## Background
We are a small firm that builds satellites to order, one customer at a time, mostly for universities and survey agencies. They want their own pictures of their own land, and a craft that a small ground team can run. We need a small Earth-imaging satellite that we can build twice a year. Our workshop handles metal, sheet, plastics and composites, and we can call on foundries, moulders, platers, spring makers, electronics houses and dealers in space parts.

## Goals
- Keep the camera within 10 degrees of straight down in a 500 km orbit, for life, without propellant or steady power.
- Supply loads of up to 25 W at 14.4 V, and recharge from a flat battery without software.
- Send a 400 kB picture down within 100 s. The ground station receives at 435 MHz and sends commands at 149 MHz.
- Let us reach electronics and wiring late in testing, with the frame still bolted together.

## Constraints
- Launch mass: 55 kg.
- Room on the launcher: a cylinder 920 mm in diameter and 750 mm high above the separation plane.
- The launcher holds the craft by a clamp band on a 229 mm flange with a 15 degree lip. Its spigot is 190 mm across and 2.5 mm high, with a 6 mm clocking pin on a 200 mm circle.
- Launch loads: 10 g along and across at once. The first sideways resonance must lie above 45 Hz.
- No load may be live before separation, even if one switch fails. Ground crew must be able to cut the power by hand.
- The customers' lens is fixed: 150 mm f/2, 92 mm across, 134 mm long, 1.9 kg, with an M42 x 1 mount and 45.46 mm from shoulder to sensor.
- Everything works in vacuum, so no lubricant may evaporate.

## Design

## Hanging the camera from the sky

The pointing goal decides most of the craft. Reaction wheels would hold the camera far better than 10 degrees, but they draw power all the time and wear. A long body in orbit turns its long axis to the vertical by itself, so I put a small mass on a boom above the body and let the camera look out of the other end. The boom carries 2.85 kg about 4.8 m from the body's centre. That adds roughly 60 kg m² of inertia, and at 10 degrees of lean the restoring torque is 1.5 × (0.00111)² × 60 × sin 20° = 38 µN m. Half the length would give a quarter of that. Three magnetic coils bring the craft upright before the boom goes out and damp its swing afterwards. Three sun sensors and two magnetometers tell them how it lies.

Camera and boom on one axis would be ideal, but the camera stack reaches 240 mm above the separation plane and the stowed boom needs another 620 mm. That makes 860 mm against 750. So they stand side by side. The camera keeps the centre, where it looks through the launcher ring, and the boom stands 188 mm off. The price is a standing tilt of about 188/4,800, or 2.2 degrees, if the body's mass is centred.

The body is a hexagonal prism, 738 mm across its corners. A square one in the same circle shows the sun between 1.41 and 2 radii of width as it turns; a hexagon never shows less than 1.73. An octagon gains little more, and its narrower faces take three columns of cells instead of four, so it holds the same number on two more panels. Each face carries 36 cells of 80 x 40 mm in four strings of nine: 21.6 V and 2 A, or 43 W.

## Ten tubes, one spring and a brake

A metal strip that springs from a roll into a tube would make the lightest boom. It must be formed and heat treated to shape, though, and its open seam leaves it weak in twist. I choose ten telescoping aluminium tubes in a fixed one, from 76 down to 44.25 mm, with 0.5 mm walls. Each is 518 mm long and slides 445 mm, 4,450 mm in all. They are ground outside and in, because the running play is only 0.35 mm on diameter, and lined with PTFE. Hard-anodised sleeves at the ends guide them dry. At full stroke a 1:50 taper wedges each foot into its collar, which removes the play.

One compression spring of 2.25 mm wire pushes the innermost tube. With 231 coils on a mean diameter of 38.25 mm its rate is about 0.0176 N/mm, so it gives 94 N stowed and 16 N extended. It rubs on the tube walls. I expect 8 N to remain at the end against 1 N of drag, or 4 N if the linings fail; this needs a test.

The spring releases 55 N × 4.45 m = 245 J. Unbraked, some 5 kg could arrive at up to 10 m/s. An aramid cord therefore runs down the middle of the spring to a spool with two brass brake shoes. At 2,000 rpm each 58 g shoe is thrown outward with 67 N. Because the shoes trail their pivots, friction lifts them slightly and they can't lock. At a friction of 0.25 they give about 1.1 N m, or 79 N on the cord of a full spool. I estimate 0.5 m/s on arrival.

During launch an M6 tie rod on disc springs holds the tip mass down on a fixed neck with 1,200 N. I estimate that 10 g both ways lifts it with 920 N. A 6 mm pin holds the rod's head, at 1,200/28.3 = 42 MPa in shear and 1,200 × 2.4/21.2 = 136 MPa in bending, against some 345 MPa for soft 420 steel. A bought pin puller draws it with 900 N, against an estimated 260 N.

## Carrying 10 g into the ring

Three ribbed decks on six columns form the frame. The side panels bolt to the deck edges and come off without disturbing it. A welded frame would distort and need machining afterwards; plate decks come off the router flat. All three are 6061-T6, with ribs 5 mm wide at the narrowest and 7 mm corner radii in the pockets. Their 18 mm rims hold the panel threads, which are drilled from the edge in a jig.

The base deck reaches from a 200 mm screw circle out to columns at a radius of 342 mm, so it sets the sideways stiffness. I make it 31.75 mm thick, with spokes that widen from 5 mm to 15 mm toward the centre, and aim for 50 Hz. At 55 kg, 10 g across acts with 5.4 kN some 0.3 m above the joint, or 1.6 kN m. The worst of twelve M6 ring screws then sees 4 × 1,600/(12 × 0.2) + 5,400/12 = 3.1 kN. An A2-70 screw stands about 9 kN. The ring itself is turned from 7075-T6, for a hard lip under the clamp band.

At two craft a year no casting or moulding tool pays its way. Blocks are milled, round pieces turned, panels and brackets laser cut, and rails bent. Cells, battery, coils, lens, switches and connectors are bought.

## Power, radio and wiring

A regulator charges the 14.4 V, 20 Ah battery without software. With the sun in the orbit's plane, the sides average about 0.44 × 75 W = 33 W before losses. Thirty-five minutes of shadow at 25 W take 15 Wh of 288. Battery current passes a fuse, a removable plug on the top deck and two plunger switches in series, which the launcher holds open through the ring.

Four whips, each 171 mm long above the deck, are a quarter wave at 435 MHz. An inverted-F rod receives at 149 MHz. Its end lies about 5 mm below the rim of the stowed drum's cap, so its tuning will shift when the boom leaves.

Four milled boxes on the middle deck hold the electronics, each with one 37-way plug. Cables hang in holders 23 mm under the decks and pass grommets. Each panel lead has a 95 mm service loop, so the panel is plugged in before it closes.

Assembly goes upward: ring, base deck, battery, camera, columns, middle deck and boxes, then the dressed top deck. The boom is built aside, lowered through 102 mm holes in both upper decks and screwed down from below. It can come out the same way. Panels and corner rails close the body.

## Against the brief

- **Mass, 55 kg:** not shown yet. My sum passes only just, by less than its guessed allowance, so wiring and filled boards are still to be weighed before release. The base deck's stiffness has little to give away, so I save on the six side panels, which are 1.5 mm sheet. In 3 mm they would weigh 6 × 0.173 m² × 1.5 mm × 2.7 kg/dm³ = 4.2 kg more, and the pieces would come to about 58 kg. As they are, the pieces come to 53.9 kg. That leaves out the wiring and the parts on the circuit boards, for which I allow 0.8 kg: 54.7 kg in all.
- **Room:** met. The sun sensors sweep a circle of about 835 mm, and the cap is 676 mm up.
- **Clamp band, spigot and clocking pin:** met. The flange is 229 mm across with a 15 degree lip, and the clocking circle 200 mm. The register is 190.1 mm across and 3 mm deep and the clocking hole 6.2 mm wide, so the launcher's spigot and pin slide in; holes of exactly their size could jam.
- **10 g:** to be tested. The ring screws hold by calculation; the tip lock and the whole craft need the shake test. It must also show that the glass cells stand the bending of their thin panels, which I estimate at 1 mm between two rows of screws under a steady 10 g, against 0.2 mm in 3 mm sheet. Shaken near their own resonance, they will bend more.
- **Resonance above 45 Hz:** to be tested; I estimate just over 50 Hz. In their own plane the thin panels change little here. Sideways the six count as three, with a shear stiffness of 3 × 26 kN/mm² × 1.5 mm × 365/440 = 97 kN/mm, and on that alone 54 kg would swing at over 200 Hz. The base deck still sets the figure. Across its face, though, a panel that gives 0.1 mm at 1 g swings at about 18/√0.1 = 57 Hz. That is close enough to pull the first resonance down by some 2 Hz, so the shake test must watch the panels too.
- **Pointing within 10 degrees:** not shown yet. The offset boom uses about 2.2 degrees of it. Under an active sun, air drag on the boom adds roughly ½ × 10⁻¹² × 7,600² × 2.2 × 0.5 = 32 µN m, or 8 degrees, which could miss the limit. The lean must be worked out before release; a heavier tip, its mass saved elsewhere, would cut it.
- **25 W at 14.4 V:** met for peaks, as the bus carries 4 A, or 58 W. The regulator's 4 A limit cuts the array's average from 33 W to about 28 W, so a steady 25 W leaves only 3 W for losses. These must be added up first, and may call for a stronger regulator. That balance is then to be tested, and so is charging from flat without software.
- **Picture in 100 s:** 3.2 Mbit at 38.4 kbit/s takes 83 s; the link is to be tested.
- **Both radio bands:** to be tested. The 149 MHz rod needs matching with the boom in and out.
- **Dead before separation:** met with one switch stuck closed. One stuck open would leave the craft dead. That stays open: a second pair in parallel would cure it, or the customer must agree to the risk, which I have yet to ask.
- **Cut-off by hand:** met by the plug.
- **Lens:** met; it has 3 mm of air all round, and a shim sets the focus.
- **Access:** met. Two rails with four screws each, and nine panel screws, free a panel.
- **Vacuum:** to be tested. The boom's sliding surfaces run dry. So do the spool's two ball bearings, which I order with molybdenum disulphide on balls and races, because ordinary grease would evaporate.
- **Two a year:** needs no casting or moulding tools, but shop hours and delivery times have still to be worked out.

The boom is the main risk. On the ground it must be tested with its weight carried, and its tapers then need a soft mallet to part them. Its switch reports only that the tip has lifted, not that all ten tubes are out.

design.py (build123d, millimetres) builds the pieces and their assembly, and ends with product, the parts list, where each made piece names the folder of its shop programs. Its other words: bodies: what moves as one, the first standing still; joins: how the copies of a body hold; joints: a tree, each at 0 in the pose drawn; after: joints that move first; holds_by: the pair that keeps a setting, or hand, or load; stops: copies that meet at the end of a range; followers: pushed along until they touch; springs: their two ends; cables: drawn only; order: each copy with the way it comes from, and how far; show: about six seconds of the product at work; yearly: how many are made in a year; spec: the ratings, loads, sizes and flows of such a product; drives: what moves each axis; tools: tool points with their payload. Part 1 of 3:

FILE: design.py
"""A hexagonal 55 kg Earth-imaging microsatellite with a gravity-gradient boom, in launch state."""
from functools import cache
from math import atan2, cos, degrees, radians, sin, tan

from build123d import *


# Threads: pitch, clearance hole, head diameter and hexagon socket of ISO 4762. Every screw, nut and the cap go in with thread-locking adhesive.
PITCH = {2.5: 0.45, 3: 0.5, 4: 0.7, 5: 0.8, 6: 1.0, 8: 1.25}
CLEAR = {2.5: 2.9, 3: 3.4, 4: 4.5, 5: 5.5, 6: 6.6}
HEAD = {2.5: 4.5, 3: 5.5, 4: 7, 5: 8.5, 6: 10}
SOCKET = {2.5: 2, 3: 2.5, 4: 3, 5: 4, 6: 5}
SINK = 6.72  # head of ISO 10642 M3
DOWEL, DOWEL_L = 4, 16  # ISO 2338
DOWEL_SLIP, DOWEL_TIGHT = 4.03, 3.97
EDGE_BREAK = 0.3  # on the cut edges of decks, panels and rails

# Frame
APOTHEM = 317
CORNER = APOTHEM / cos(radians(30))
RIM, RIB, POCKET_R, BOSS = 18, 5, 7, 16
RIB_RINGS = (165, 240)
BASE_Z, BASE_T, BASE_FLOOR, BASE_SPOKE = 24, 31.75, 4, 15  # its spokes widen toward the ring, for a first mode over 50 Hz
MID_AT, MID_T, MID_FLOOR = 281.5, 15.88, 3
TOP_Z, TOP_T, TOP_FLOOR, RIB_T, COUNTERBORE = 467, 19.05, 3, 13, 6.5
BASE_TOP, MID_Z, MID_TOP = BASE_Z + BASE_T, MID_AT - MID_T / 2, MID_AT + MID_T / 2
RIM_TOP, RIB_TOP = TOP_Z + TOP_T, TOP_Z + RIB_T
COLUMN_IN, COLUMN_OUT, COLUMN_T, COLUMN_PAD = 322, 352, 25.4, 296  # from the centreline
COLUMN_SCREW, COLUMN_DOWEL, PAD_SCREW, NOTCH_AT, NOTCH_W = 342, 329, 307, 316, 32
RING_D, RING_BORE, RING_PCD, RING_WAIST = 229, 184, 200, 216  # launcher's 9 inch clamp band
RING_REGISTER, RING_KEY, RING_KEY_BEARING = (190.1, 3), (6.2, 8), 75  # diameter and depth, with sliding play for the launcher's 190 x 2.5 spigot and its 6 mm clocking pin
SEPARATION_BEARINGS, ISOLATOR_AT = (15, 195), (205, 15)  # on the ring's face; radius and bearing on the top deck
HOIST_FACES, HOIST_AT, HOIST_THREAD, LEG_TAP = (0, 2, 4), (135, 308), 8, 16  # for eye bolts above and the assembly stand's legs below
GROMMET = {"sensor": (6, 4, 9), "lead": (10, 7, 13), "loom": (32, 26, 35)}  # hole, bore and flange
GROMMET_WALL, GROMMET_LIP, RUN_DROP = 3, 2, 23  # cables run so far under the decks

# Solar panels
PANEL_W, PANEL_H, PANEL_T, PANEL_Z = 365, 475, 1.52, 12
PANEL_FACE = APOTHEM + PANEL_T
FILM_T, FILM_LAP, LAP_W, LAP_DEEP, FILM_HOLE = 0.12, 16, 0.15, 0.06, 12.4
CELL_W, CELL_H, CELL_CROP, CELL_T, CELL_ACROSS, CELL_DOWN = 80, 40, 13.5, 1.2, 83, 41.5
CELL_ROWS = [441.5 - CELL_DOWN * i for i in range(4)] + [244.5 - CELL_DOWN * i for i in range(5)]
SCREW_COLUMNS, SCREW_ROWS = (-111, 0, 111), (40.5, 479)
RAIL_T, RAIL_R, RAIL_EDGE, TAB_EDGE, TAB_H, RAIL_Z = 1.52, 2, 171, 145, 25, 24
RAIL_H = PANEL_Z + PANEL_H - RAIL_Z
RAIL_CORNER = PANEL_FACE * tan(radians(30))
TAB_SCREW, TAB_ROWS = 158, (RAIL_Z + TAB_H / 2, RAIL_Z + RAIL_H - TAB_H / 2)
SPACER_D, SPACER_L = 12, 6
LEAD_AT, LEAD_HOLE, LEAD_SLIT = (55.5, 294), 5, (5, 0.5)  # in the bare band, where the strings' ribbons pass a slit in the film
MICRO_D, SERVICE_LOOP = (20, 8, 15), 95  # each lead is folded so far and back, so a panel is plugged in a hand's width off the frame
COIL_L, COIL_W, COIL_T, COIL_BAR, COIL_HOLES = 230, 125, 12, 14, (186, 81)
COIL_Z, COIL_FACES, DECK_COIL_AT, STANDOFF_D, STANDOFF_L = 390, (0, 1), 205, 7.1, 8

# Drum: the neck stays on the deck, band and cap are the boom's tip mass
DRUM_AT = (188, 120)  # radius and bearing
NECK_D, NECK_WALL, NECK_H, NECK_FLANGE, NECK_FLANGE_T, NECK_PCD, WINDOW_W = 214, 6, 89, 252, 5, 234, 48
SEAT, SEAT_LEAN, LINER_T, LINER_H = 4, 1.5, 0.76, 83
BAND_Z = RIB_TOP + NECK_H
BAND_D, BAND_H, LIP_D, LIP_H = 245, 85, 260, 6
EAR_W, EAR_H, EAR_BEARING = 28, 5, 54
BAND_FLOOR, BAND_HOLE, BAND_BORE, VENT_D, VENT_PCD = 3, 88, 239, 3, 150  # the vents let its air out during the ascent
CAP_Z = BAND_Z + BAND_H
CAP_D, CAP_RIM, CAP_H, CAP_EDGE = 276, 3, 22, 0.5
CAP_SPIGOT, CAP_RECESS, CAP_RECESS_H, STUD, STUD_L, STUD_PITCH = 5, 230, 6, 24, 9, 1  # sleeve and cap screw onto the tip plug's stud
HAT_BORE, HAT_FLANGE, HAT_FLANGE_T, HAT_PCD, HAT_T, HAT_GAP = 82, 112, 8, 100, 6, 1

STAGES, STROKE, TUBE_D, TUBE_STEP, TUBE_WALL = 10, 445, 76, 3.175, 0.5  # drawn inch tube, ground outside and in
COLLAR_H, FOOT_LIP, BOND, SLIDE = 2, 3, 0.2, 0.35  # bond and running play on diameter
# Each foot ends its stroke in a self-holding 1:50 taper of the collar, which leaves no play, turn or rebound; after a ground test a soft mallet frees it
TAPER, TAPER_L, TAPER_STEP, TAPER_TIGHT = 1 / 50, 28, 0.8, 0.03  # the small end is a step larger than the tube; tight on diameter at the shoulder
PEDESTAL_W, PEDESTAL_H, PEDESTAL_R, PEDESTAL_HOLES, SPRING_SEAT = 88, 51, 30, 52, 43
SOLE_D, SOLE_T, SOLE_PCD, SOLE_HUB, SOLE_H = 98, 5, 88, 79, 20  # the fixed tube's foot unscrews, to reach spring and lanyard
MAST_WAY, GUIDE_D, GUIDE_T, GUIDE_PCD = 102, 123, 3.04, 113  # the whole mast lifts out through the decks
PERCH_D, PERCH_T, PERCH_H, PERCH_MOUTH = 43, 1, 11, 32
SHIM_T = 1  # peeled until the collars just close on each other with the tie rod tight
PLUG_L, PLUG_T, WELL_D, WELL_Z = 8, 4, 17, -2
HAT_H = BAND_H + CAP_RECESS_H - HAT_GAP
STUD_TOP = PLUG_T + SHIM_T + HAT_T + HAT_GAP + STUD_L
MAST_TOP = BAND_Z + HAT_H - HAT_T - SHIM_T - PLUG_T
TUBE_Z = BASE_TOP + PEDESTAL_H + FOOT_LIP
TUBE_L = MAST_TOP - STAGES * COLLAR_H - TUBE_Z
LAND_L = (TUBE_L - COLLAR_H - STROKE - TAPER_L) / 2
SLEEVE_L = LAND_L + TAPER_L
# 94 N stowed, 16 N out. In the wide tubes it leans on their PTFE-lined bores, clear of the lanyard, and still gives 8 N (4 N if they ran dry) against 1 N of drag
SPRING_D, SPRING_WIRE, SPRING_COILS, SPRING_FREE = 40.5, 2.25, 231, 5900  # as wound; stowed, its coils swell, and still clear the innermost tube
SPRING_Z = SPRING_SEAT + PERCH_T
SPRING_L = MAST_TOP - PLUG_L - BASE_TOP - SPRING_Z
SHEAVE_R, SHEAVE_W, SHEAVE_PIN, SHEAVE_PIN_L, SHEAVE_Z, SLOT_W, SLOT_H = 7.5, 6.6, 5, 20, 15, 7, 24
SHEAVE_RIM, GROOVE_W, SLOT_BACK, RELIEF_W, KNOT_HOLE = SHEAVE_R + 1, 1.5, 5, 2, 1.2
LANYARD, GUARD_GAP, FERRULE_D, FERRULE_L, FERRULE_Z, ROPE_HOLE = 0.8, 0.3, 3, 5, 36, 1.5  # the guards stand closer than half the cord

# Launch lock: a tie rod on disc springs draws the tip mass onto the neck with 1200 N; 10 g along and across at once lift it with 920 N.
# The release pin stands in a groove that runs all round the rod's head, so it enters at any bearing of the tip, while the nut is slack.
TIE_D, TIE_L, TIE_Z, DISCS = 6, 565, 44, (12.5, 6.2, 9.5)
TIE_NUT, STOP_GAP = (10, 5.2), 0.5  # a stop nut under the tip plug catches the released rod, so it cannot snatch the lanyard; set to the shut mast's measured height and thread-locked
LOCK_AT, LOCK_D, LOCK_BORE, LOCK_WAIST, LOCK_GROOVE, LOCK_NOSE, LOCK_TOP, LOCK_CONE = 37, 20, 20.3, 10, 6.6, 26.5, 55, 4  # heights over the base deck
PIN_D, PIN_TIP, PIN_STROKE, PIN_BUSH = 6, 5.5, 6, (8, 10)  # dry-lubricated, it draws with 260 N of the puller's 900
PULLER_D, PULLER_L, PULLER_NECK, PULLER_NOSE, PULLER_THREAD = 38, 66, (20, 6), 10, 14

# Centrifugal governor: two 58 g shoes trail their pins, so they cannot lock; the boom is out in 3 to 4 s and arrives at 0.5 m/s
SPOOL_CORE, SPOOL_FLANGE, SPOOL_Z, SPOOL_GAP, SPOOL_CHEEK, WOUND_D = 16, 34, 1.5, 8, 2, 28
SHROUD_D, SHROUD_Z, SHROUD_WINDOW, SHROUD_BEARING, DRAG_GAP = 41, 1, 14, 220, 2
GOVERNOR_AT = (112, WOUND_D / 2)
BEARING_BORE, BEARING_D, BEARING_W, BEARING_Z = 8, 16, 5, 17  # 688
BRAKE_BORE, BRAKE_D, BRAKE_FLANGE, BRAKE_PCD, BRAKE_Z, BRAKE_TOP = 80, 88, 112, 100, 23, 41
ROTOR_Z = BEARING_Z + 2 * BEARING_W
ROTOR_D, ROTOR_T, ROTOR_BOSS, ROTOR_H, SQUARE = 76, 5, 42, 11.6, 6.4
SHOE_IN, SHOE_OUT, SHOE_T, SHOE_ARC, SHOE_PIVOT, SHOE_PIVOT_R, SHOE_PIN_L = 22, 39, 6.35, 120, -48, 31, 10
SHOE_SWING, KEEPER_D, KEEPER_T = 1.8, 72, 1.52

# Plunger switches and the isolation plug, M12 x 1 bushes
SWITCH_D, SWITCH_L, SWITCH_BUSH, SWITCH_WELL, PLUNGER_D, PLUNGER_TRAVEL = 16, 22, 16, 20, 6, 4
BUSH_D, BUSH_PITCH, BUSH_HOLE = 12, 1, 12.2
PLUNGER_OUT = BASE_Z  # pressed, it ends in the ring's face; released, it stands proud by its travel
STAND_AT, STAND_T, STAND_R, STAND_W, STAND_WALL, STAND_NOSE, STAND_TOE = (0, -73), 3.04, 3.5, 30, 20, 13, 46
STAND_H = NECK_H - PLUNGER_OUT - SWITCH_BUSH

# Aerials
ROD_D, ROD_HOLE, ROD_R, ROD_TAP = 7.938, 8, 16, 9
TURNSTILE_AT, TURNSTILE_R, TURNSTILE_BEARING = (135, -60), 115, -15
WHIP_UP, WHIP_OUT, WHIP_LEAN = 62, 109, 38  # from the ribs to the knee, from the knee to the tip
F_AT, F_BEARING, F_H, F_ARM, F_FEED, F_SPIGOT = (-68, -201), 115, 165, 295, 34, 3
FOOT_D, FOOT_T, FOOT_PCD, FOOT_SPIGOT, FOOT_DROP = 36, 6, 26, 16, 16
ROD_FOOT, ROD_PIN, ROD_PIN_L, WAVE_T = -FOOT_DROP - 1, 3, 16, 0.5  # a cross pin holds and clocks each rod; its tag is clamped on its bare end
SPLITTER_W, SPLITTER_T, SPLITTER_HOLES, TAG_T, TAG_L = 50, 14, 36, 0.8, 14
EARTH_AT, EARTH_TURN, EARTH_TAP, BRAID_D, BRAID_BACK = 14, 30, 8, 1, 4  # beside each rod a second tag bonds its lead's braid to the bare deck
PATCH_AT, PATCH_BEARING = (-115, 261), 5  # along and out from the centreline, and the face
PATCH_BOX, PATCH_PLATE, PATCH_LID_HOLES, PATCH_FEET = (72, 47, 45), (84, 66, 2.5), (62, 37), 40

# Sun sensors: face, and place along it
SUN_AT = ((1, 121), (5, 121), (3, -102))
POST_D, POST_L = 16, 11
SHELF_Z = RIM_TOP + POST_L
BRACKET_W, BRACKET_T, BRACKET_R, BRACKET_FOOT, BRACKET_UP, BRACKET_ANGLE = 96, 4.76, 6, 44, 89, 70
BRACKET_KNEE, BRACKET_POSTS, BRACKET_SCREW, BRACKET_SLOT = 333, 72, 297, (40, 14)
SUN_UP, SUN_W, SUN_H, SUN_T, SUN_SCREWS, SUN_EAR = 47, 68, 74, 22, (66, 72), 7
SUN_LUGS, LUG_L, LUG_W, LUG_T = ((-38.5, 22), (-38.5, -22), (38.5, 0)), 10, 14, 12
SUN_LID_T, BEZEL_D, BEZEL_T, BEZEL_UP, GLASS_D, GLASS_T, APERTURE = 2.5, 56, 3.5, 5, 44, 3, 38
SUN_LEDGE, SUN_BOARD, SUN_BOARD_UP, SUN_BOARD_HOLES, SUN_LEAD_Z = 17.7, (56, 48), 5, (50, 36), 15  # the detector lies 2.5 behind the window's pinhole
SUN_WALL, SUN_WELL, SENSOR_FLOOR = GROMMET_WALL, 42, GROMMET_WALL
BEZEL_MOUTH, LID_RIB_H, BRACKET_SLOT_AT = 1.5, 1.5, 29

# Magnetometers: face, and place along it
MAG_AT, MAG_OUT = ((0, -5), (1, 5)), 308
MAG_W, MAG_D, MAG_H, MAG_FLANGE, MAG_FLANGE_T, MAG_POSTS = 72, 70, 30, 92, 3, 80
GUSSET, GUSSET_T, GUSSET_GAP, MAG_PLINTH, MAG_BEVEL = 8, 2.5, 12, 1, 0.6
MAG_LID_T, MAG_LID_RIM, MAG_LID_HOLES = 3.04, 2, (58, 56)
MAG_LEDGE, MAG_BOARD, MAG_BOARD_AT, MAG_BOARD_HOLES, MAG_LEAD = 8, (52, 36), -6, (45, 26), (14, 21)
MAG_WALL, MAG_WELL = 8, 38

# Electronics: power, computer, radio and payload box, by the face each lies toward
BOX_FACES, BOX_OUT = {"power": 1, "computer": 2, "radio": 0, "payload": 5}, 220
BOX_L, BOX_W, BOX_H, BOX_WALL, BOX_FRONT, BOX_FLOOR, BOX_LEDGE = 140, 110, 25, 7, 1.5, 4, 9
BOX_FLANGE, BOX_FLANGE_T, BOX_FEET, BOX_LID_T = 164, 5, (152, 80), 3.04
BOX_LID_HOLES = [(x * (BOX_L - BOX_WALL) / 2, y) for x in (-1, 1) for y in (-48, 0, 48)]
BOARD_T, BOARD, BOARD_HOLES, BOARD_LOCK_Y = 1.6, (124, 98), (114, 76), 40.5
BOX_ROOM = BOARD[1] + 2
BOARD_Y = (BOX_W - BOX_ROOM) / 2 - BOX_FRONT
DSUB_FLANGE, DSUB_SHELL, DSUB_SCREWS, DSUB_DEEP, BACKSHELL = (69.4, 12.5), (55, 8), 63.5, 12, (56, 15, 34)  # DC-37
DSUB_SHELL_L, SCREWLOCK_H, SCREWLOCK_AF, SCREWLOCK_STUD = 6.2, 4.9, 5, 6  # mated, the flanges lie 6.4 apart and the shells overlap by 5.8
DSUB_Z = BOX_LEDGE + BOARD_T + DSUB_FLANGE[1] / 2
SMA_D, SMA_PITCH, SMA_AT, PIGTAIL_Y = 6.35, 0.706, 45, 33.5  # 1/4-36 UNS; its pigtail ends on the board
SMA_HOLE, SMA_HEX, SMA_OUT = 6.5, 2.5, 8

# Battery and camera
BATTERY_AT, PACK, PAD_FREE = (208, -60), (148, 140, 38), 6
CASE_L, CASE_W, CASE_H, CASE_WALL, CASE_FLOOR = 168, 160, 46, 8, 4
CASE_FLANGE, CASE_FLANGE_T, CASE_FEET, CASE_SPACER = 196, 6, (182, 100), 3  # glass-epoxy spacers keep the heater's warmth in the case
CASE_LEAD, GLAND_D, GLAND_L, PAD_HOLE = (45, 30), 12, 6, 22  # the pack's lead leaves its top, through pad and lid
CASE_LID_HOLES = [(x * (CASE_L - CASE_WALL) / 2, y) for x in (-1, 1) for y in (-68, 0, 68)]
BARREL_D, BARREL_BORE, BARREL_H, BARREL_FLANGE, BARREL_FLANGE_T, BARREL_PCD, BARREL_SPIGOT = 114, 98, 108, 132, 6, 123, 104
PLATE_T, PLATE_PCD, MOUNT_D, LENS_D, LENS_L = 10, 106, 42, 92, 134  # M42 x 1 lens mount
IMAGER_W, IMAGER_H, IMAGER_FLANGE, IMAGER_HOLES, IMAGER_RECESS = 52, 42, 72, 62, 8
FLANGE_FOCAL, FOCUS_SHIM, PLATE_SPIGOT, PLATE_BOSS, PLATE_BORE, MOUNT_L = 45.46, 0.46, 3, 97, 66, 8  # M42: from the lens's shoulder to the sensor
PLATE_H = FLANGE_FOCAL - FOCUS_SHIM - PLATE_SPIGOT - IMAGER_RECESS

UP = (Align.CENTER, Align.CENTER, Align.MIN)
DOWN = (Align.CENTER, Align.CENTER, Align.MAX)
FLIP = Rot(180, 0, 0)


def polar(radius, bearing):
    return radius * cos(radians(bearing)), radius * sin(radians(bearing))


def circle_of(diameter, count, start=0):
    return [polar(diameter / 2, start + 360 * i / count) for i in range(count)]


def corners_of(length, width):
    return [(x * length / 2, y * width / 2) for x in (-1, 1) for y in (-1, 1)]


def spots(place, points, z=0):
    return [place * Pos(x, y, z) for x, y in points]


def plan(places):
    return [(p.position.X, p.position.Y) for p in places]


def on_face(face, along, out, z):
    """Upright on one of the six faces, counted anticlockwise from the front one; y points inward."""
    return Rot(0, 0, 60 * face) * Pos(along, -out, z)


def outward(face, along, out, z):
    return on_face(face, along, out, z) * Rot(90, 0, 0)


def tube_d(stage):
    return TUBE_D - stage * TUBE_STEP


def tube_bore(stage):
    return tube_d(stage) - 2 * TUBE_WALL


# Where the units stand
FACES = range(6)
CORNERS = [Rot(0, 0, 60 * k) for k in FACES]
RING_SCREWS, RING_DOWELS = circle_of(RING_PCD, 12), circle_of(RING_PCD, 2, 105)
DRUM = Pos(*polar(*DRUM_AT), 0)
GUIDE_HOLES, SOLE_HOLES, HAT_HOLES = (circle_of(pcd, 4, 45) for pcd in (GUIDE_PCD, SOLE_PCD, HAT_PCD))
SEPARATION_HOLES = [polar(RING_PCD / 2, bearing) for bearing in SEPARATION_BEARINGS]
HOIST_HOLES = plan(on_face(k, *HOIST_AT, 0) for k in HOIST_FACES)
PEDESTAL = DRUM * Pos(0, 0, BASE_TOP) * Rot(0, 0, DRUM_AT[1] + 90)
GOVERNOR = PEDESTAL * Pos(*GOVERNOR_AT, 0)
PULLER_SIDE, SERVICE_SIDE = (Pos(0, 0, LOCK_AT) * turn * Pos(0, 0, PEDESTAL_W / 2) for turn in (Rot(0, -90, 0), Rot(90, 0, 0)))
PULLER = PEDESTAL * PULLER_SIDE
SHEAVE_PINS = [Pos(SHEAVE_R, 0, SHEAVE_Z) * Rot(90, 0, 0) * Pos(*at) for at in ((0, 0), polar(SHEAVE_RIM + GUARD_GAP + SHEAVE_PIN / 2, 225))]  # axle and cord keeper
SHEAVE = PEDESTAL * SHEAVE_PINS[0]
SHOES = [GOVERNOR * Pos(0, 0, ROTOR_Z + ROTOR_T) * Rot(0, 0, a) for a in (0, 180)]
STAND = DRUM * Pos(*STAND_AT, RIB_TOP)
SWITCHES = [*(Pos(x, y, BASE_Z + SWITCH_BUSH) * FLIP for x, y in SEPARATION_HOLES), STAND * Pos(0, 0, STAND_H)]
ISOLATOR = Pos(*polar(*ISOLATOR_AT), TOP_Z)
BATTERY = Pos(*polar(*BATTERY_AT), BASE_TOP + CASE_SPACER) * Rot(0, 0, BATTERY_AT[1] + 90)
COILS = [*(outward(k, 0, PANEL_FACE - STANDOFF_L, COIL_Z) * FLIP for k in COIL_FACES), on_face(2, 0, DECK_COIL_AT, BASE_TOP)]
BOXES = [on_face(k, 0, BOX_OUT, MID_TOP) for k in BOX_FACES.values()]
SMAS = [BOXES[i] * Pos(side * SMA_AT, BOX_W / 2, DSUB_Z) * Rot(-90, 0, 0) for i, side in ((2, 1), (2, -1), (3, -1))]
PIGTAIL_Z = BOARD_Y + PIGTAIL_Y - BOX_W / 2
SPLITTER = Pos(*polar(*TURNSTILE_AT), TOP_Z) * Rot(0, 0, TURNSTILE_BEARING)
WHIPS = [SPLITTER * Rot(0, 0, 90 * i) * Pos(TURNSTILE_R, 0, RIB_T) for i in range(4)]
F_AERIAL = Pos(*F_AT, RIB_TOP) * Rot(0, 0, F_BEARING)
AERIAL_FEET = [*WHIPS, F_AERIAL * Pos(F_FEED, 0, 0)]
EARTH_TAGS = [foot * Pos(0, EARTH_AT, -RIB_T) * Rot(0, 0, EARTH_TURN) for foot in (*WHIPS, AERIAL_FEET[4] * Rot(0, 0, 180))]
PATCH = on_face(PATCH_BEARING, *PATCH_AT, RIB_TOP)
BRACKETS = [on_face(k, along, BRACKET_KNEE, SHELF_Z) for k, along in SUN_AT]
SUN_PLANE = Rot(180 - BRACKET_ANGLE, 0, 0) * Pos(0, SUN_UP, 0)
SUNS = [b * SUN_PLANE for b in BRACKETS]
MAGS = [on_face(k, along, MAG_OUT, SHELF_Z) for k, along in MAG_AT]
BRACKET_HOLES = [(x * BRACKET_POSTS / 2, BRACKET_KNEE - BRACKET_SCREW) for x in (-1, 1)]
MAG_HOLES = [(x * MAG_POSTS / 2, 0) for x in (-1, 1)]
POSTS = [p for b in BRACKETS for p in spots(b, BRACKET_HOLES, -POST_L)] + [p for m in MAGS for p in spots(m, MAG_HOLES, -POST_L)]
PATCH_HOLES = [(x * PATCH_FEET / 2, 0) for x in (-1, 1)]
STAND_HOLES = [(7 - STAND_TOE, y) for y in (-8, 8)]
SPLITTER_SCREWS = circle_of(SPLITTER_HOLES * 2**0.5, 2, 45)
LEAD_HOLES = plan([*(b * Pos(0, 60, 0) for b in BRACKETS), *(m * Pos(*MAG_LEAD, 0) for m in MAGS), PATCH, STAND])


# Features that several pieces share
def turned(*points, edge=0.0):
    """A half section through (radius, z) for revolving, its outer square corners broken by edge."""
    area = sum(a[0] * b[1] - b[0] * a[1] for a, b in zip(points, points[1:] + points[:1]))
    outline = []
    for before, here, after in zip(points[-1:] + points[:-1], points, points[1:] + points[:1]):
        into, away = (Vector(here) - Vector(before)).normalized(), (Vector(after) - Vector(here)).normalized()
        square = edge and here[0] > 0 and abs(into.dot(away)) < 1e-6 and into.cross(away).Z * area > 0
        outline += [Vector(here) - into * edge, Vector(here) + away * edge] if square else [Vector(here)]
    with BuildSketch(Plane.XZ) as section:
        with BuildLine():
            Polyline(*outline, close=True)
        make_face()
    return section.sketch


@cache
def drilled(d, depth):
    with BuildPart() as hole:
        revolve(turned((0, 0), (d / 2, 0), (d / 2, -depth), (0, -depth - d / 2 / tan(radians(59)))))
    return hole.part


@cache
def tapped(d, depth):
    """A blind thread on its tap drill, which goes two and a half pitches deeper."""
    with BuildPart() as hole:
        add(drilled(round(d - PITCH[d], 2), depth + 2.5 * PITCH[d]))
        Cylinder(d / 2, depth, align=DOWN)
    return hole.part


def cut_at(tool, places):
    with Locations(*places):
        add(tool, mode=Mode.SUBTRACT)


def holes_at(d, points):
    with Locations(*points):
        Hole(d / 2)


def swept(centres, radius):
    """The pockets that a cutter of this radius leaves when its centre roams over the given faces."""
    faces = [Face(f.outer_wire().offset_2d(radius)) for f in centres.faces() if f.area > 30]
    return [f if f.normal_at().Z > 0 else -f for f in faces]


def nearest_rib(x, y):
    """The foot of the short web that ties a boss to the ribs."""
    spoke = Vector(polar(1, round(degrees(atan2(y, x)) / 30) * 30))
    normal = Vector(polar(1, round((degrees(atan2(y, x)) - 30) / 60) * 60 + 30))
    here = Vector(x, y)
    feet = [spoke * here.dot(spoke), *(here + normal * (a - here.dot(normal)) for a in (*RIB_RINGS, APOTHEM - RIM))]
    return min(feet, key=lambda foot: (foot - here).length)


def deck_pockets(bosses, hoop=None, spoke=RIB):
    """Pockets between twelve spokes, two hexagonal rings and the rim, round bosses given as (x, y, diameter). spoke: their width at the centre."""
    web = RIB + 2 * POCKET_R
    with BuildSketch() as centres:
        for inner, outer in zip((0, *RIB_RINGS)[::-1], (*RIB_RINGS, APOTHEM - RIM + RIB / 2)[::-1]):
            RegularPolygon(outer - web / 2, 6, major_radius=False)
            if inner:
                RegularPolygon(inner + web / 2, 6, major_radius=False, mode=Mode.SUBTRACT)
        if hoop:
            with BuildSketch(mode=Mode.SUBTRACT):
                Circle(hoop[1] + POCKET_R)
                Circle(hoop[0] - POCKET_R, mode=Mode.SUBTRACT)
        root = spoke / 2 + POCKET_R
        with PolarLocations(0, 12):
            Polygon((0, -root), (CORNER, -web / 2), (CORNER, web / 2), (0, root), align=None, mode=Mode.SUBTRACT)
        for x, y, d in bosses:
            with Locations((x, y)):
                Circle(d / 2 + POCKET_R, mode=Mode.SUBTRACT)
            tie = nearest_rib(x, y) - Vector(x, y)
            if tie.length > d / 2:
                with Locations(Vector(x, y) + tie / 2):
                    Rectangle(tie.length, web, rotation=degrees(atan2(tie.Y, tie.X)), mode=Mode.SUBTRACT)
    return swept(centres.sketch, POCKET_R)


def deck_blank(thickness):
    with BuildPart() as blank:
        with BuildSketch():
            RegularPolygon(APOTHEM, 6, major_radius=False)
            fillet(vertices(), 3)
        extrude(amount=thickness)
    return blank.part


def bosses_at(points, d=BOSS):
    return [(x, y, d) for x, y in points]


def rim_holes(columns, z):
    return [outward(k, along, APOTHEM, z) for k in FACES for along in columns]


PANEL_TAP, BAND_TAP, RAIL_TAP = 10, 12.5, 11.5
COLUMN_PADS = bosses_at(circle_of(2 * COLUMN_SCREW, 6), 44)


# Frame
def make_base_deck():
    pedestal = plan(spots(PEDESTAL, corners_of(PEDESTAL_HOLES, PEDESTAL_HOLES)))
    battery = plan(spots(BATTERY, corners_of(*CASE_FEET)))
    light = plan(spots(GOVERNOR, circle_of(BRAKE_PCD, 3)) + spots(COILS[2], corners_of(*COIL_HOLES)))
    bosses = [(0, 0, BARREL_FLANGE), *COLUMN_PADS, *bosses_at(pedestal + battery + light), *bosses_at(SEPARATION_HOLES, SWITCH_WELL + 12)]
    with BuildPart() as deck:
        add(deck_blank(BASE_T))
        extrude([Pos(0, 0, BASE_T) * f for f in deck_pockets(bosses, (RING_BORE / 2, RING_WAIST / 2 + 2), BASE_SPOKE)], BASE_FLOOR - BASE_T, mode=Mode.SUBTRACT)
        holes_at(BARREL_SPIGOT, [(0, 0)])
        holes_at(CLEAR[6], RING_SCREWS + circle_of(2 * COLUMN_SCREW, 6))
        holes_at(DOWEL_SLIP, RING_DOWELS + circle_of(2 * COLUMN_DOWEL, 6))
        holes_at(CLEAR[5], pedestal)
        with Locations(*spots(Pos(), SEPARATION_HOLES, BASE_T)):
            CounterBoreHole(BUSH_D / 2, SWITCH_WELL / 2, BASE_T - SWITCH_BUSH)
        cut_at(tapped(HOIST_THREAD, LEG_TAP), [p * FLIP for p in spots(Pos(), HOIST_HOLES)])
        cut_at(tapped(5, 13), spots(Pos(), battery, BASE_T))
        cut_at(tapped(4, 11), spots(Pos(), light + circle_of(BARREL_PCD, 6, 30), BASE_T))
        cut_at(tapped(4, PANEL_TAP), rim_holes(SCREW_COLUMNS, SCREW_ROWS[0] - BASE_Z))
        cut_at(tapped(5, RAIL_TAP), rim_holes((-TAB_SCREW, TAB_SCREW), TAB_ROWS[0] - BASE_Z))
    return deck.part


def make_middle_deck():
    feet = plan(p for box in BOXES for p in spots(box, corners_of(*BOX_FEET)))
    bosses = [(0, 0, 60), (*polar(*DRUM_AT), MAST_WAY + 12), *bosses_at(circle_of(2 * (NOTCH_AT + 14), 6), 66), *bosses_at(feet)]
    with BuildPart() as deck:
        add(deck_blank(MID_T))
        extrude([Pos(0, 0, MID_T) * f for f in deck_pockets(bosses)], MID_FLOOR - MID_T, mode=Mode.SUBTRACT)
        with BuildSketch():
            with PolarLocations(NOTCH_AT + 40, 6):
                RectangleRounded(80, NOTCH_W, POCKET_R)
        extrude(amount=MID_T, mode=Mode.SUBTRACT)
        holes_at(MAST_WAY, [polar(*DRUM_AT)])
        with Locations((0, 0, MID_T)):
            CounterBoreHole(GROMMET["loom"][0] / 2, 24, MID_T - GROMMET_WALL)
        holes_at(CLEAR[6], circle_of(2 * PAD_SCREW, 6))
        cut_at(tapped(4, 10), spots(Pos(), feet, MID_T))
        cut_at(tapped(6, BAND_TAP), rim_holes(SCREW_COLUMNS, MID_T / 2))
    return deck.part


def make_top_deck():
    m4 = plan(spots(DRUM, circle_of(NECK_PCD, 6)) + spots(PATCH, PATCH_HOLES) + spots(STAND, STAND_HOLES))
    splitter = plan(spots(SPLITTER, SPLITTER_SCREWS))
    pads = COLUMN_PADS + bosses_at(plan(POSTS[:6]), POST_D + 3)
    bosses = [(0, 0, 44), (*polar(*DRUM_AT), GUIDE_D + 3), *pads, *bosses_at(m4 + splitter), *bosses_at(plan(AERIAL_FEET), FOOT_D + 2), (*F_AT, 24)]
    with BuildSketch() as well:
        RegularPolygon(APOTHEM - RIM + 1 - POCKET_R, 6, major_radius=False)
        for x, y, d in pads:
            with Locations((x, y)):
                Circle(d / 2 - 1 + POCKET_R, mode=Mode.SUBTRACT)
    with BuildPart() as deck:
        add(deck_blank(TOP_T))
        extrude([Pos(0, 0, TOP_T) * f for f in swept(well.sketch, POCKET_R)], RIB_T - TOP_T, mode=Mode.SUBTRACT)
        extrude([Pos(0, 0, RIB_T) * f for f in deck_pockets(bosses)], TOP_FLOOR - RIB_T, mode=Mode.SUBTRACT)
        with Locations(*spots(Pos(), circle_of(2 * COLUMN_SCREW, 6), TOP_T)):
            CounterBoreHole(CLEAR[6] / 2, 5.5, COUNTERBORE)
        holes_at(DOWEL_SLIP, circle_of(2 * COLUMN_DOWEL, 6))
        holes_at(MAST_WAY, [polar(*DRUM_AT)])
        holes_at(FOOT_SPIGOT, plan(AERIAL_FEET))
        holes_at(GROMMET["lead"][0], LEAD_HOLES)
        holes_at(CLEAR[4], [F_AT])
        holes_at(BUSH_HOLE, plan([ISOLATOR]))
        holes_at(HOIST_THREAD, HOIST_HOLES)
        cut_at(tapped(4, 9), spots(Pos(), m4, RIB_T) + spots(DRUM, GUIDE_HOLES, RIB_T))
        cut_at(tapped(3, 8), [p for foot in AERIAL_FEET for p in spots(Pos(0, 0, -TOP_Z) * foot, circle_of(FOOT_PCD, 4, 45))])
        cut_at(tapped(3, 8), [p * FLIP for p in spots(Pos(), splitter)])
        cut_at(tapped(4, EARTH_TAP), [p * FLIP for p in spots(Pos(), plan(EARTH_TAGS))])
        cut_at(tapped(4, 11), spots(Pos(), plan(POSTS), TOP_T))
        cut_at(tapped(4, PANEL_TAP), rim_holes(SCREW_COLUMNS, SCREW_ROWS[1] - TOP_Z))
        cut_at(tapped(5, RAIL_TAP), rim_holes((-TAB_SCREW, TAB_SCREW), TAB_ROWS[1] - TOP_Z))
    return deck.part


COLUMN_H, PAD_H = TOP_Z - BASE_TOP, MID_Z - BASE_TOP


def make_column():  # lying flat: x runs outward from the centreline, y upward
    with BuildPart() as column:
        with BuildSketch():
            with BuildLine():
                Polyline((COLUMN_IN, 0), (COLUMN_OUT, 0), (COLUMN_OUT, COLUMN_H), (COLUMN_IN, COLUMN_H), (COLUMN_IN, PAD_H), (COLUMN_PAD, PAD_H),
                         (COLUMN_PAD, PAD_H - 20), (COLUMN_IN, PAD_H - 46), close=True)
            make_face()
            fillet([v for v in vertices() if abs(v.X - COLUMN_IN) < 0.1 and 1 < v.Y < COLUMN_H - 1], 5)
            for low, high in ((24, 108), (116, 200), (236, 311), (319, COLUMN_H - 24)):
                with Locations(((COLUMN_IN + COLUMN_OUT) / 2, (low + high) / 2)):
                    RectangleRounded(18, high - low, 6, mode=Mode.SUBTRACT)
        extrude(amount=COLUMN_T / 2, both=True)
        ends = [Rot(90, 0, 0), Pos(0, COLUMN_H, 0) * Rot(-90, 0, 0)]
        cut_at(tapped(6, 15), [end * Pos(COLUMN_SCREW, 0, 0) for end in ends] + [Pos(PAD_SCREW, PAD_H, 0) * Rot(-90, 0, 0)])
        cut_at(drilled(DOWEL_TIGHT, 11), [end * Pos(COLUMN_DOWEL, 0, 0) for end in ends])
    return column.part


def make_launcher_ring():  # the 15 degree lip takes the clamp band
    lip, slope = 3, (RING_D - RING_WAIST) / 2 * tan(radians(15))
    register, deep = RING_REGISTER[0] / 2, RING_REGISTER[1]
    with BuildPart() as ring:
        revolve(turned((register, 0), (RING_D / 2, 0), (RING_D / 2, lip), (RING_WAIST / 2, lip + slope), (RING_WAIST / 2, BASE_Z), (RING_BORE / 2, BASE_Z),
                       (RING_BORE / 2, deep), (register, deep), edge=0.5))
        cut_at(tapped(6, 15), spots(Pos(), RING_SCREWS, BASE_Z))
        cut_at(drilled(DOWEL_TIGHT, 11), spots(Pos(), RING_DOWELS, BASE_Z))
        cut_at(drilled(*RING_KEY), [Pos(*polar(RING_PCD / 2, RING_KEY_BEARING)) * FLIP])
        holes_at(CLEAR[PLUNGER_D], SEPARATION_HOLES)
    return ring.part


def sleeve(outside, bore, length):
    with BuildPart() as part:
        revolve(turned((bore / 2, 0), (outside / 2, 0), (outside / 2, length), (bore / 2, length), edge=0.3))
    return part.part


# Solar panels, drawn lying: x along the face, y the height above the table
def panel_row(z):
    return [(x, z) for x in SCREW_COLUMNS]


def make_side_panel():
    with BuildPart() as panel:
        with BuildSketch():
            with Locations((0, PANEL_Z + PANEL_H / 2)):
                Rectangle(PANEL_W, PANEL_H)
        extrude(amount=PANEL_T)
        for z in SCREW_ROWS:
            holes_at(CLEAR[4], panel_row(z))
        holes_at(CLEAR[6], panel_row(MID_AT))
        holes_at(LEAD_HOLE, [LEAD_AT])
        holes_at(CLEAR[5], [(x, z) for x in (-TAB_SCREW, TAB_SCREW) for z in TAB_ROWS])
    return panel.part


def make_coil_panel():  # the flush standoffs lie under the film
    with BuildPart() as panel:
        add(make_side_panel())
        holes_at(STANDOFF_D, [(x, COIL_Z + y) for x, y in corners_of(*COIL_HOLES)])
    return panel.part


FILM_LAPS = [FILM_LAP * (i + 0.5) for i in range(-11, 11)]


def make_insulating_film():  # tape in lapped strips, trimmed round washers and spacers so that they clamp on metal; drawn as one sheet
    with BuildPart() as film:
        with BuildSketch():
            with Locations((0, PANEL_Z + PANEL_H / 2)):
                Rectangle(2 * TAB_EDGE - 0.6, PANEL_H)
            with Locations((0, RAIL_Z + RAIL_H / 2)):
                Rectangle(2 * RAIL_EDGE - 0.6, RAIL_H - 2 * TAB_H - 0.6)
            with Locations(LEAD_AT):
                Rectangle(*LEAD_SLIT, mode=Mode.SUBTRACT)
        extrude(amount=FILM_T)
        for z in (*SCREW_ROWS, MID_AT):
            holes_at(FILM_HOLE, panel_row(z))
        with BuildSketch(Plane.XY.offset(FILM_T)):
            with Locations(*((x, PANEL_Z + PANEL_H / 2) for x in FILM_LAPS)):
                Rectangle(LAP_W, PANEL_H)
        extrude(amount=-LAP_DEEP, mode=Mode.SUBTRACT)
    return film.part


def make_solar_cell():
    with BuildPart() as cell:
        with BuildSketch():
            Rectangle(CELL_W, CELL_H)
            chamfer(vertices().group_by(Axis.Y)[-1], CELL_CROP)
        extrude(amount=CELL_T)
    return cell.part


def bent_strip(points, thickness, radius):
    """The section of a bent sheet whose right-hand face runs through the points."""
    with BuildSketch() as section:
        with BuildLine():
            steps = [(Vector(b) - Vector(a)).normalized() for a, b in zip(points, points[1:])]
            left = [Vector(-s.Y, s.X) for s in steps]
            mitres = [left[0], *((a + b) / (1 + a.dot(b)) for a, b in zip(left, left[1:])), left[-1]]
            back = [Vector(p) + m * thickness for p, m in zip(points, mitres)]
            Polyline(*points, *back[::-1], close=True)
        make_face()
        for front, rear, a, b in zip(points[1:-1], back[1:-1], steps, steps[1:]):
            outer, inner = (front, rear) if a.cross(b).Z > 0 else (rear, front)
            fillet(vertices().sort_by_distance(inner)[0], radius)
            fillet(vertices().sort_by_distance(outer)[0], radius + thickness)
    return section.sketch


def make_corner_rail():  # about its inside corner; one leg lies along -x
    tab, leg = RAIL_CORNER - TAB_EDGE, RAIL_CORNER - RAIL_EDGE
    legs = [Rot(0, 0, 180), Rot(0, 0, 60)]
    with BuildPart() as rail:
        extrude(bent_strip([polar(tab, 60), (0, 0), (-tab, 0)], RAIL_T, RAIL_R), RAIL_H, dir=(0, 0, 1))
        with Locations(*(way * Pos(leg + tab / 2, 0, RAIL_H / 2) for way in legs)):
            Box(tab, 4 * RAIL_T, RAIL_H - 2 * TAB_H, mode=Mode.SUBTRACT)
        with Locations(*(way * Pos(RAIL_CORNER - TAB_SCREW, 0, z - RAIL_Z) * Rot(90, 0, 0) for way in legs for z in TAB_ROWS)):
            Cylinder(CLEAR[5] / 2, 4 * RAIL_T, mode=Mode.SUBTRACT)
    return rail.part


def make_band_spacer():
    return sleeve(SPACER_D, CLEAR[6], SPACER_L)


# Drum
def make_drum_neck():
    outer, inner = NECK_D / 2, NECK_D / 2 - NECK_WALL
    with BuildPart() as neck:
        revolve(turned((inner, 0), (NECK_FLANGE / 2, 0), (NECK_FLANGE / 2, NECK_FLANGE_T), (outer, NECK_FLANGE_T), (outer, NECK_H),
                       (inner + SEAT_LEAN, NECK_H), (inner, NECK_H - SEAT), edge=0.5))
        with BuildSketch(Plane.XY.offset(NECK_FLANGE_T)):
            with PolarLocations(outer, 6):
                Rectangle(40, WINDOW_W)
        extrude(amount=NECK_H, mode=Mode.SUBTRACT)
        holes_at(CLEAR[4], circle_of(NECK_PCD, 6))
    return neck.part


LINER_R, LINER_GAP = NECK_D / 2 - NECK_WALL - 0.1, 1  # the gap, in degrees, lies behind a finger of the neck


def make_neck_liner():
    with BuildPart() as liner:
        revolve(turned((LINER_R - LINER_T, 0), (LINER_R, 0), (LINER_R, LINER_H), (LINER_R - LINER_T, LINER_H)), revolution_arc=360 - LINER_GAP)
    return liner.part


def make_drum_band():  # it stands flat on the neck's fingers, centred by a 20 degree cone
    cone, wall = NECK_D / 2 - NECK_WALL + SEAT_LEAN, BAND_D / 2
    with BuildPart() as band:
        revolve(turned((BAND_HOLE / 2, 0), (cone - 10, 0), (cone - 10, -SEAT), (cone - SEAT_LEAN, -SEAT), (cone, 0), (LIP_D / 2, 0), (LIP_D / 2, LIP_H), (wall, LIP_H),
                       (wall, BAND_H - EAR_H), (LIP_D / 2, BAND_H - EAR_H), (LIP_D / 2, BAND_H), (BAND_BORE / 2, BAND_H),
                       (BAND_BORE / 2, BAND_FLOOR), (BAND_HOLE / 2, BAND_FLOOR), edge=0.3))
        with BuildSketch(mode=Mode.PRIVATE) as centres:
            Circle(LIP_D)
            Circle(wall + POCKET_R, mode=Mode.SUBTRACT)
            with PolarLocations(0, 2, EAR_BEARING, 180):
                Rectangle(3 * LIP_D, EAR_W + 2 * POCKET_R, mode=Mode.SUBTRACT)
        extrude([Pos(0, 0, BAND_H - EAR_H) * f for f in swept(centres.sketch, POCKET_R)], EAR_H, mode=Mode.SUBTRACT)
        holes_at(VENT_D, circle_of(VENT_PCD, 3))
        holes_at(CLEAR[4], HAT_HOLES)
    return band.part


DOME_R = ((CAP_D / 2) ** 2 + (CAP_H - CAP_RIM) ** 2) / (2 * (CAP_H - CAP_RIM))
CAP_TAP = STUD_L + 1.5 * STUD_PITCH


def make_drum_cap():
    spigot, recess = BAND_BORE / 2 - 0.1, CAP_RECESS / 2
    with BuildPart() as cap:
        with BuildSketch(Plane.XZ):
            with BuildLine():
                Polyline((0, CAP_H), (0, CAP_RECESS_H), (recess, CAP_RECESS_H), (recess, -CAP_SPIGOT), (spigot - 1, -CAP_SPIGOT), (spigot, 1 - CAP_SPIGOT),
                         (spigot, 0), (CAP_D / 2, 0), (CAP_D / 2, CAP_RIM))
                RadiusArc((CAP_D / 2, CAP_RIM), (0, CAP_H), -DOME_R)
            make_face()
            chamfer([*vertices().group_by(Axis.X)[-1], vertices().sort_by_distance((recess, -CAP_SPIGOT))[0]], CAP_EDGE)
        revolve()
        with Locations(Pos(0, 0, CAP_RECESS_H) * FLIP):
            CounterBoreHole((STUD - STUD_PITCH) / 2, STUD / 2, CAP_TAP, CAP_TAP + 2 * STUD_PITCH)
    return cap.part


def make_tip_sleeve():  # carries the band from the top of the mast, and presses its floor down
    wall, flange, top = BAND_HOLE / 2 - 0.1, HAT_FLANGE / 2, BAND_FLOOR + HAT_FLANGE_T
    with BuildPart() as hat:
        revolve(turned((HAT_BORE / 2, 0), (wall, 0), (wall, BAND_FLOOR), (flange, BAND_FLOOR), (flange, top), (wall, top), (wall, HAT_H), (0, HAT_H),
                       (0, HAT_H - HAT_T), (HAT_BORE / 2, HAT_H - HAT_T), edge=0.5))
        holes_at(STUD, [(0, 0)])
        holes_at(4, HAT_HOLES)
    return hat.part


# Boom
def make_mast_tube(stage):
    with BuildPart() as tube:
        with BuildSketch():
            Circle(tube_d(stage) / 2)
            Circle(tube_bore(stage) / 2, mode=Mode.SUBTRACT)
        extrude(amount=TUBE_L)
    return tube.part


def taper_radii(stage):
    """The small and the large end of the taper on a stage's foot."""
    small = (tube_d(stage) + TAPER_STEP) / 2
    return small, small + TAPER * TAPER_L / 2


def make_mast_collar(stage):
    """Bonded into the top of its empty tube: guides the next tube and seats that tube's foot. Stowed, each flange lies on the one below."""
    bore, seat, flange = (tube_d(stage + 1) + SLIDE) / 2, (tube_bore(stage) - BOND) / 2, tube_d(stage) / 2 + (1 if stage else 0)
    small, large = (r - TAPER_TIGHT / 2 for r in taper_radii(stage + 1))
    with BuildPart() as collar:
        revolve(turned((large, -SLEEVE_L), (seat, -SLEEVE_L), (seat, 0), (flange, 0), (flange, COLLAR_H - 0.2), (flange - 0.2, COLLAR_H), (bore + 0.2, COLLAR_H), (bore, COLLAR_H - 0.2),
                       (bore, 2 - LAND_L), (small, 1 - LAND_L), (small, -LAND_L)))
    return collar.part


def make_mast_foot(stage):
    """Bonded over the bottom of its tube: its land runs in the tube outside, and the cone in its lip leads the spring's coils in."""
    land, seat, bore = (tube_bore(stage - 1) - SLIDE) / 2, (tube_d(stage) + BOND) / 2, tube_bore(stage) / 2
    small, large = taper_radii(stage)
    with BuildPart() as foot:
        revolve(turned((land - 0.5, -FOOT_LIP), (land - 0.2, -FOOT_LIP), (land, 0.2 - FOOT_LIP), (land, LAND_L), (large, LAND_L), (small, SLEEVE_L), (seat, SLEEVE_L),
                       (seat, 0), (bore, 0), (bore, -0.5)))
    return foot.part


def make_mast_sole():
    """Bonded over the bottom of the fixed tube and screwed to the pedestal."""
    bore, seat, hub = tube_bore(0) / 2, (TUBE_D + BOND) / 2, SOLE_HUB / 2
    with BuildPart() as sole:
        revolve(turned((bore, 0), (SOLE_D / 2, 0), (SOLE_D / 2, SOLE_T), (hub, SOLE_T), (hub, SOLE_H), (seat, SOLE_H), (seat, FOOT_LIP), (bore, FOOT_LIP), edge=0.2))
        holes_at(CLEAR[4], SOLE_HOLES)
    return sole.part


def make_tip_plug():
    """Bonded into the innermost tube. The tie rod's disc springs and nut lie in the well of its stud."""
    seat, flange, stud, well, hole = (tube_bore(STAGES) - BOND) / 2, tube_d(STAGES) / 2 + 2, STUD / 2, WELL_D / 2, CLEAR[TIE_D] / 2
    with BuildPart() as plug:
        revolve(turned((hole, -PLUG_L), (seat, -PLUG_L), (seat, 0), (flange, 0), (flange, PLUG_T), (stud - 0.7, PLUG_T), (stud - 0.7, PLUG_T + RELIEF_W),
                       (stud, PLUG_T + RELIEF_W), (stud, STUD_TOP), (well, STUD_TOP), (well, WELL_Z), (hole, WELL_Z), edge=0.3))
    return plug.part


GROOVE_Z, GROOVE_R = LOCK_AT - PIN_D / 2, 0.5


def make_lock_head():
    """On the foot of the tie rod: the lower flank of its groove bears on the release pin, and the lanyard's ferrule lies inside it."""
    rim, waist, top = LOCK_D / 2, LOCK_WAIST / 2, GROOVE_Z + LOCK_GROOVE
    with BuildPart() as head:
        revolve(turned((0, LOCK_NOSE), (waist, LOCK_NOSE), (rim, LOCK_NOSE + LOCK_CONE), (rim, GROOVE_Z), (waist, GROOVE_Z), (waist, top), (rim, top),
                       (rim, LOCK_TOP - LOCK_CONE), (waist, LOCK_TOP), (0, LOCK_TOP), edge=0.3))
        fillet(edges().filter_by(GeomType.CIRCLE).filter_by_position(Axis.Z, GROOVE_Z - 0.1, top + 0.1).sort_by(SortBy.RADIUS)[:2], GROOVE_R)
        with Locations((0, 0, LOCK_TOP)):
            CounterBoreHole((TIE_D - PITCH[TIE_D]) / 2, TIE_D / 2, LOCK_TOP - TIE_Z + 2, LOCK_TOP - FERRULE_Z)
            Hole(ROPE_HOLE / 2)
    return head.part


def make_boom_spring():
    with BuildPart() as spring:
        with BuildSketch():
            Circle(SPRING_D / 2)
            Circle(SPRING_D / 2 - SPRING_WIRE, mode=Mode.SUBTRACT)
        extrude(amount=SPRING_L)
    return spring.part

def make_spring_perch():
    """Lies in the pedestal's recess and centres the spring; its funnel leads the lock head home when the boom is stowed."""
    flange, spigot, bore = PERCH_D / 2, SPRING_D / 2 - SPRING_WIRE - 0.4, LOCK_BORE / 2
    with BuildPart() as perch:
        revolve(turned((bore, 0), (flange, 0), (flange, PERCH_T), (spigot, PERCH_T), (spigot, PERCH_H), (PERCH_MOUTH / 2, PERCH_H), (bore, PERCH_T), edge=0.2))
    return perch.part


def make_mast_guide():
    """Steadies the fixed tube in the top deck; it is centred on the tube before its screws are tightened."""
    with BuildPart() as guide:
        Cylinder(GUIDE_D / 2, GUIDE_T, align=UP)
        holes_at(TUBE_D + 0.4, [(0, 0)])
        holes_at(CLEAR[4], GUIDE_HOLES)
    return guide.part


ROPE_WAY, LOCK_FLOOR, SERVICE_HOLE, BUSH_SEAT = 3, LOCK_NOSE - 0.5, PIN_D + 0.1, PIN_BUSH[0] - 0.03
PIN_WAY = ((SHEAVE_PIN + 0.5, (PEDESTAL_W - SHEAVE_PIN_L) / 2 - 2), (SHEAVE_PIN - 0.03, (PEDESTAL_W + SHEAVE_PIN_L) / 2 + 2))  # clear, then tight


def make_mast_pedestal():
    """A second cross hole takes a service pin, which holds the lock head while the puller is out."""
    with BuildPart() as pedestal:
        with BuildSketch():
            RectangleRounded(PEDESTAL_W, PEDESTAL_W, PEDESTAL_R)
        extrude(amount=PEDESTAL_H)
        with Locations((0, 0, PEDESTAL_H)):
            CounterBoreHole(LOCK_BORE / 2, PERCH_D / 2 + 0.1, PEDESTAL_H - SPRING_SEAT, PEDESTAL_H - LOCK_FLOOR)
            Hole(ROPE_WAY / 2)
        with BuildSketch():
            with Locations((PEDESTAL_W / 2, 0)):
                SlotOverall(PEDESTAL_W + 2 * SLOT_BACK, SLOT_W)
        extrude(amount=SLOT_H, mode=Mode.SUBTRACT)
        for d, depth in PIN_WAY:
            cut_at(drilled(d, depth), [pin * Pos(0, 0, PEDESTAL_W / 2) for pin in SHEAVE_PINS])
        with Locations(PULLER_SIDE):
            Cylinder(PULLER_THREAD / 2, PULLER_NOSE + 2, align=DOWN, mode=Mode.SUBTRACT)
            add(drilled(PULLER_THREAD - 1, PULLER_NOSE + 4), mode=Mode.SUBTRACT)
            Cylinder(BUSH_SEAT / 2, PEDESTAL_W / 2, align=DOWN, mode=Mode.SUBTRACT)
        with Locations(SERVICE_SIDE):
            CounterSinkHole(SERVICE_HOLE / 2, SERVICE_HOLE / 2 + 0.5, PEDESTAL_W / 2, 90)
        cut_at(tapped(4, 9), spots(Pos(), SOLE_HOLES, PEDESTAL_H))
        cut_at(tapped(5, 12), [p * FLIP for p in spots(Pos(), corners_of(PEDESTAL_HOLES, PEDESTAL_HOLES))])
    return pedestal.part


def make_sheave():
    bore, rim, root, half, cheek = SHEAVE_PIN / 2 + 0.05, SHEAVE_RIM, SHEAVE_R - LANYARD / 2, SHEAVE_W / 2, GROOVE_W / 2
    with BuildPart() as sheave:
        revolve(turned((bore, -half), (rim, -half), (rim, -cheek), (root, -cheek), (root, cheek), (rim, cheek), (rim, half), (bore, half)))
    return sheave.part


SPOOL_TOP = ROTOR_Z + ROTOR_H + KEEPER_T + 8
CHEEK_TOP = SPOOL_Z + 2 * SPOOL_CHEEK + SPOOL_GAP
HUB_Z = CHEEK_TOP + DRAG_GAP


def make_spool():
    low, high, square = SPOOL_Z + SPOOL_CHEEK, SPOOL_Z + SPOOL_CHEEK + SPOOL_GAP, ROTOR_Z + ROTOR_H - 1
    flange, core, shaft = SPOOL_FLANGE / 2, SPOOL_CORE / 2, BEARING_BORE / 2
    with BuildPart() as spool:
        revolve(turned((0, SPOOL_Z), (flange, SPOOL_Z), (flange, low), (core, low), (core, high), (flange, high), (flange, high + SPOOL_CHEEK), (5, high + SPOOL_CHEEK),
                       (5, BEARING_Z), (shaft, BEARING_Z), (shaft, square), (2.3, square), (2.3, square + RELIEF_W), (3, square + RELIEF_W), (3, SPOOL_TOP), (0, SPOOL_TOP), edge=0.3))
        with BuildSketch(Plane.XY.offset(ROTOR_Z + 2)):
            Circle(BEARING_BORE)
            Rectangle(SQUARE - 0.06, SQUARE - 0.06, mode=Mode.SUBTRACT)
        extrude(amount=ROTOR_H, mode=Mode.SUBTRACT)
        holes_at(KNOT_HOLE, [(core + KNOT_HOLE, 0)])
    return spool.part


def make_governor_drum():
    """Its hub reaches down round the spool as a shroud, with one window for the lanyard."""
    seat, shroud = BEARING_D / 2 + 0.015, SPOOL_FLANGE / 2 + GUARD_GAP  # play for the retaining compound
    with BuildPart() as drum:
        revolve(turned((7, HUB_Z), (shroud, HUB_Z), (shroud, SHROUD_Z), (SHROUD_D / 2, SHROUD_Z), (SHROUD_D / 2, BRAKE_Z), (BRAKE_FLANGE / 2, BRAKE_Z), (BRAKE_FLANGE / 2, ROTOR_Z),
                       (BRAKE_D / 2, ROTOR_Z), (BRAKE_D / 2, BRAKE_TOP), (BRAKE_BORE / 2, BRAKE_TOP), (BRAKE_BORE / 2, ROTOR_Z), (seat, ROTOR_Z), (seat, BEARING_Z), (7, BEARING_Z), edge=0.4))
        with Locations(Rot(0, 0, SHROUD_BEARING) * Pos(shroud, 0, 0)):
            Box(SHROUD_WINDOW, SHROUD_WINDOW, CHEEK_TOP - SPOOL_CHEEK, align=UP, mode=Mode.SUBTRACT)
        holes_at(CLEAR[4], circle_of(BRAKE_PCD, 3))
    return drum.part


SHOE_PINS = circle_of(2 * SHOE_PIVOT_R, 2, SHOE_PIVOT)


def make_governor_rotor():
    with BuildPart() as rotor:
        revolve(turned((BEARING_BORE / 2 + 0.1, 0), (5.2, 0), (5.2, 1), (ROTOR_D / 2, 1), (ROTOR_D / 2, ROTOR_T), (ROTOR_BOSS / 2, ROTOR_T), (ROTOR_BOSS / 2, ROTOR_H),
                       (2, ROTOR_H), (2, 2.5), (BEARING_BORE / 2 + 0.1, 2.5), edge=0.2))
        with BuildSketch():
            Rectangle(SQUARE, SQUARE)
        extrude(amount=ROTOR_H, mode=Mode.SUBTRACT)
        holes_at(DOWEL_TIGHT, SHOE_PINS)
    return rotor.part


def make_governor_shoe():
    with BuildPart() as shoe:
        with BuildSketch():
            Circle(SHOE_OUT)
            Circle(SHOE_IN, mode=Mode.SUBTRACT)
            Polygon((0, 0), polar(3 * SHOE_OUT, -SHOE_ARC / 2), polar(3 * SHOE_OUT, SHOE_ARC / 2), align=None, mode=Mode.INTERSECT)
            fillet(vertices().filter_by(lambda v: abs(v.Y) > 1), 2)
        extrude(amount=SHOE_T)
        holes_at(DOWEL + 0.1, SHOE_PINS[:1])
    return shoe.part


def make_shoe_keeper():
    with BuildPart() as keeper:
        Cylinder(KEEPER_D / 2, KEEPER_T, align=UP)
        holes_at(CLEAR[6], [(0, 0)])
    return keeper.part


def make_governor_post():
    return sleeve(9, CLEAR[4], BRAKE_Z)


def make_switch_stand():
    with BuildPart() as stand:
        section = bent_strip([(-STAND_TOE, 0), (-STAND_WALL, 0), (-STAND_WALL, STAND_H), (STAND_NOSE, STAND_H)], STAND_T, STAND_R)
        extrude(Plane.XZ * section, STAND_W / 2, both=True)
        holes_at(BUSH_HOLE, [(0, 0)])
        holes_at(CLEAR[4], STAND_HOLES)
    return stand.part


# Aerials
def bent_rod(*points):
    with BuildPart() as rod:
        with BuildLine(Plane.XZ) as path:
            FilletPolyline(*points, radius=ROD_R)
        with BuildSketch(Plane.XY.offset(points[0][1])):
            Circle(ROD_D / 2)
        sweep(path=path.wire())
        chamfer(faces().filter_by(GeomType.PLANE).edges(), 0.5)
        cut_at(tapped(4, ROD_TAP), [Pos(0, 0, points[0][1]) * FLIP])
    return rod.part


ROD_PIN_AT = Pos(0, 0, FOOT_T / 2) * Rot(90, 0, 0)
ROD_PIN_SEAT, ROD_PIN_DEPTH = ROD_PIN - 0.03, (FOOT_D + ROD_PIN_L) / 2 + 0.5


def make_whip():
    out, up = polar(WHIP_OUT, 90 - WHIP_LEAN)
    with BuildPart() as whip:
        add(bent_rod((0, ROD_FOOT), (0, WHIP_UP), (out, WHIP_UP + up)))
        with Locations(ROD_PIN_AT):
            Cylinder(ROD_PIN_SEAT / 2, 2 * ROD_D, mode=Mode.SUBTRACT)
    return whip.part


def make_f_aerial():
    with BuildPart() as aerial:
        add(bent_rod((0, 0), (0, F_H), (F_ARM, F_H)))
        holes_at(F_SPIGOT + 0.1, [(F_FEED, 0)])
    return aerial.part


def make_feed_post():
    shoulder = F_H - ROD_D / 2
    with BuildPart() as post:
        revolve(turned((0, ROD_FOOT), (ROD_D / 2, ROD_FOOT), (ROD_D / 2, shoulder), (F_SPIGOT / 2, shoulder), (F_SPIGOT / 2, shoulder + 7), (0, shoulder + 7), edge=0.3))
        cut_at(tapped(4, ROD_TAP), [Pos(0, 0, ROD_FOOT) * FLIP])
        with Locations(ROD_PIN_AT):
            Cylinder(ROD_PIN_SEAT / 2, 2 * ROD_D, mode=Mode.SUBTRACT)
    return post.part
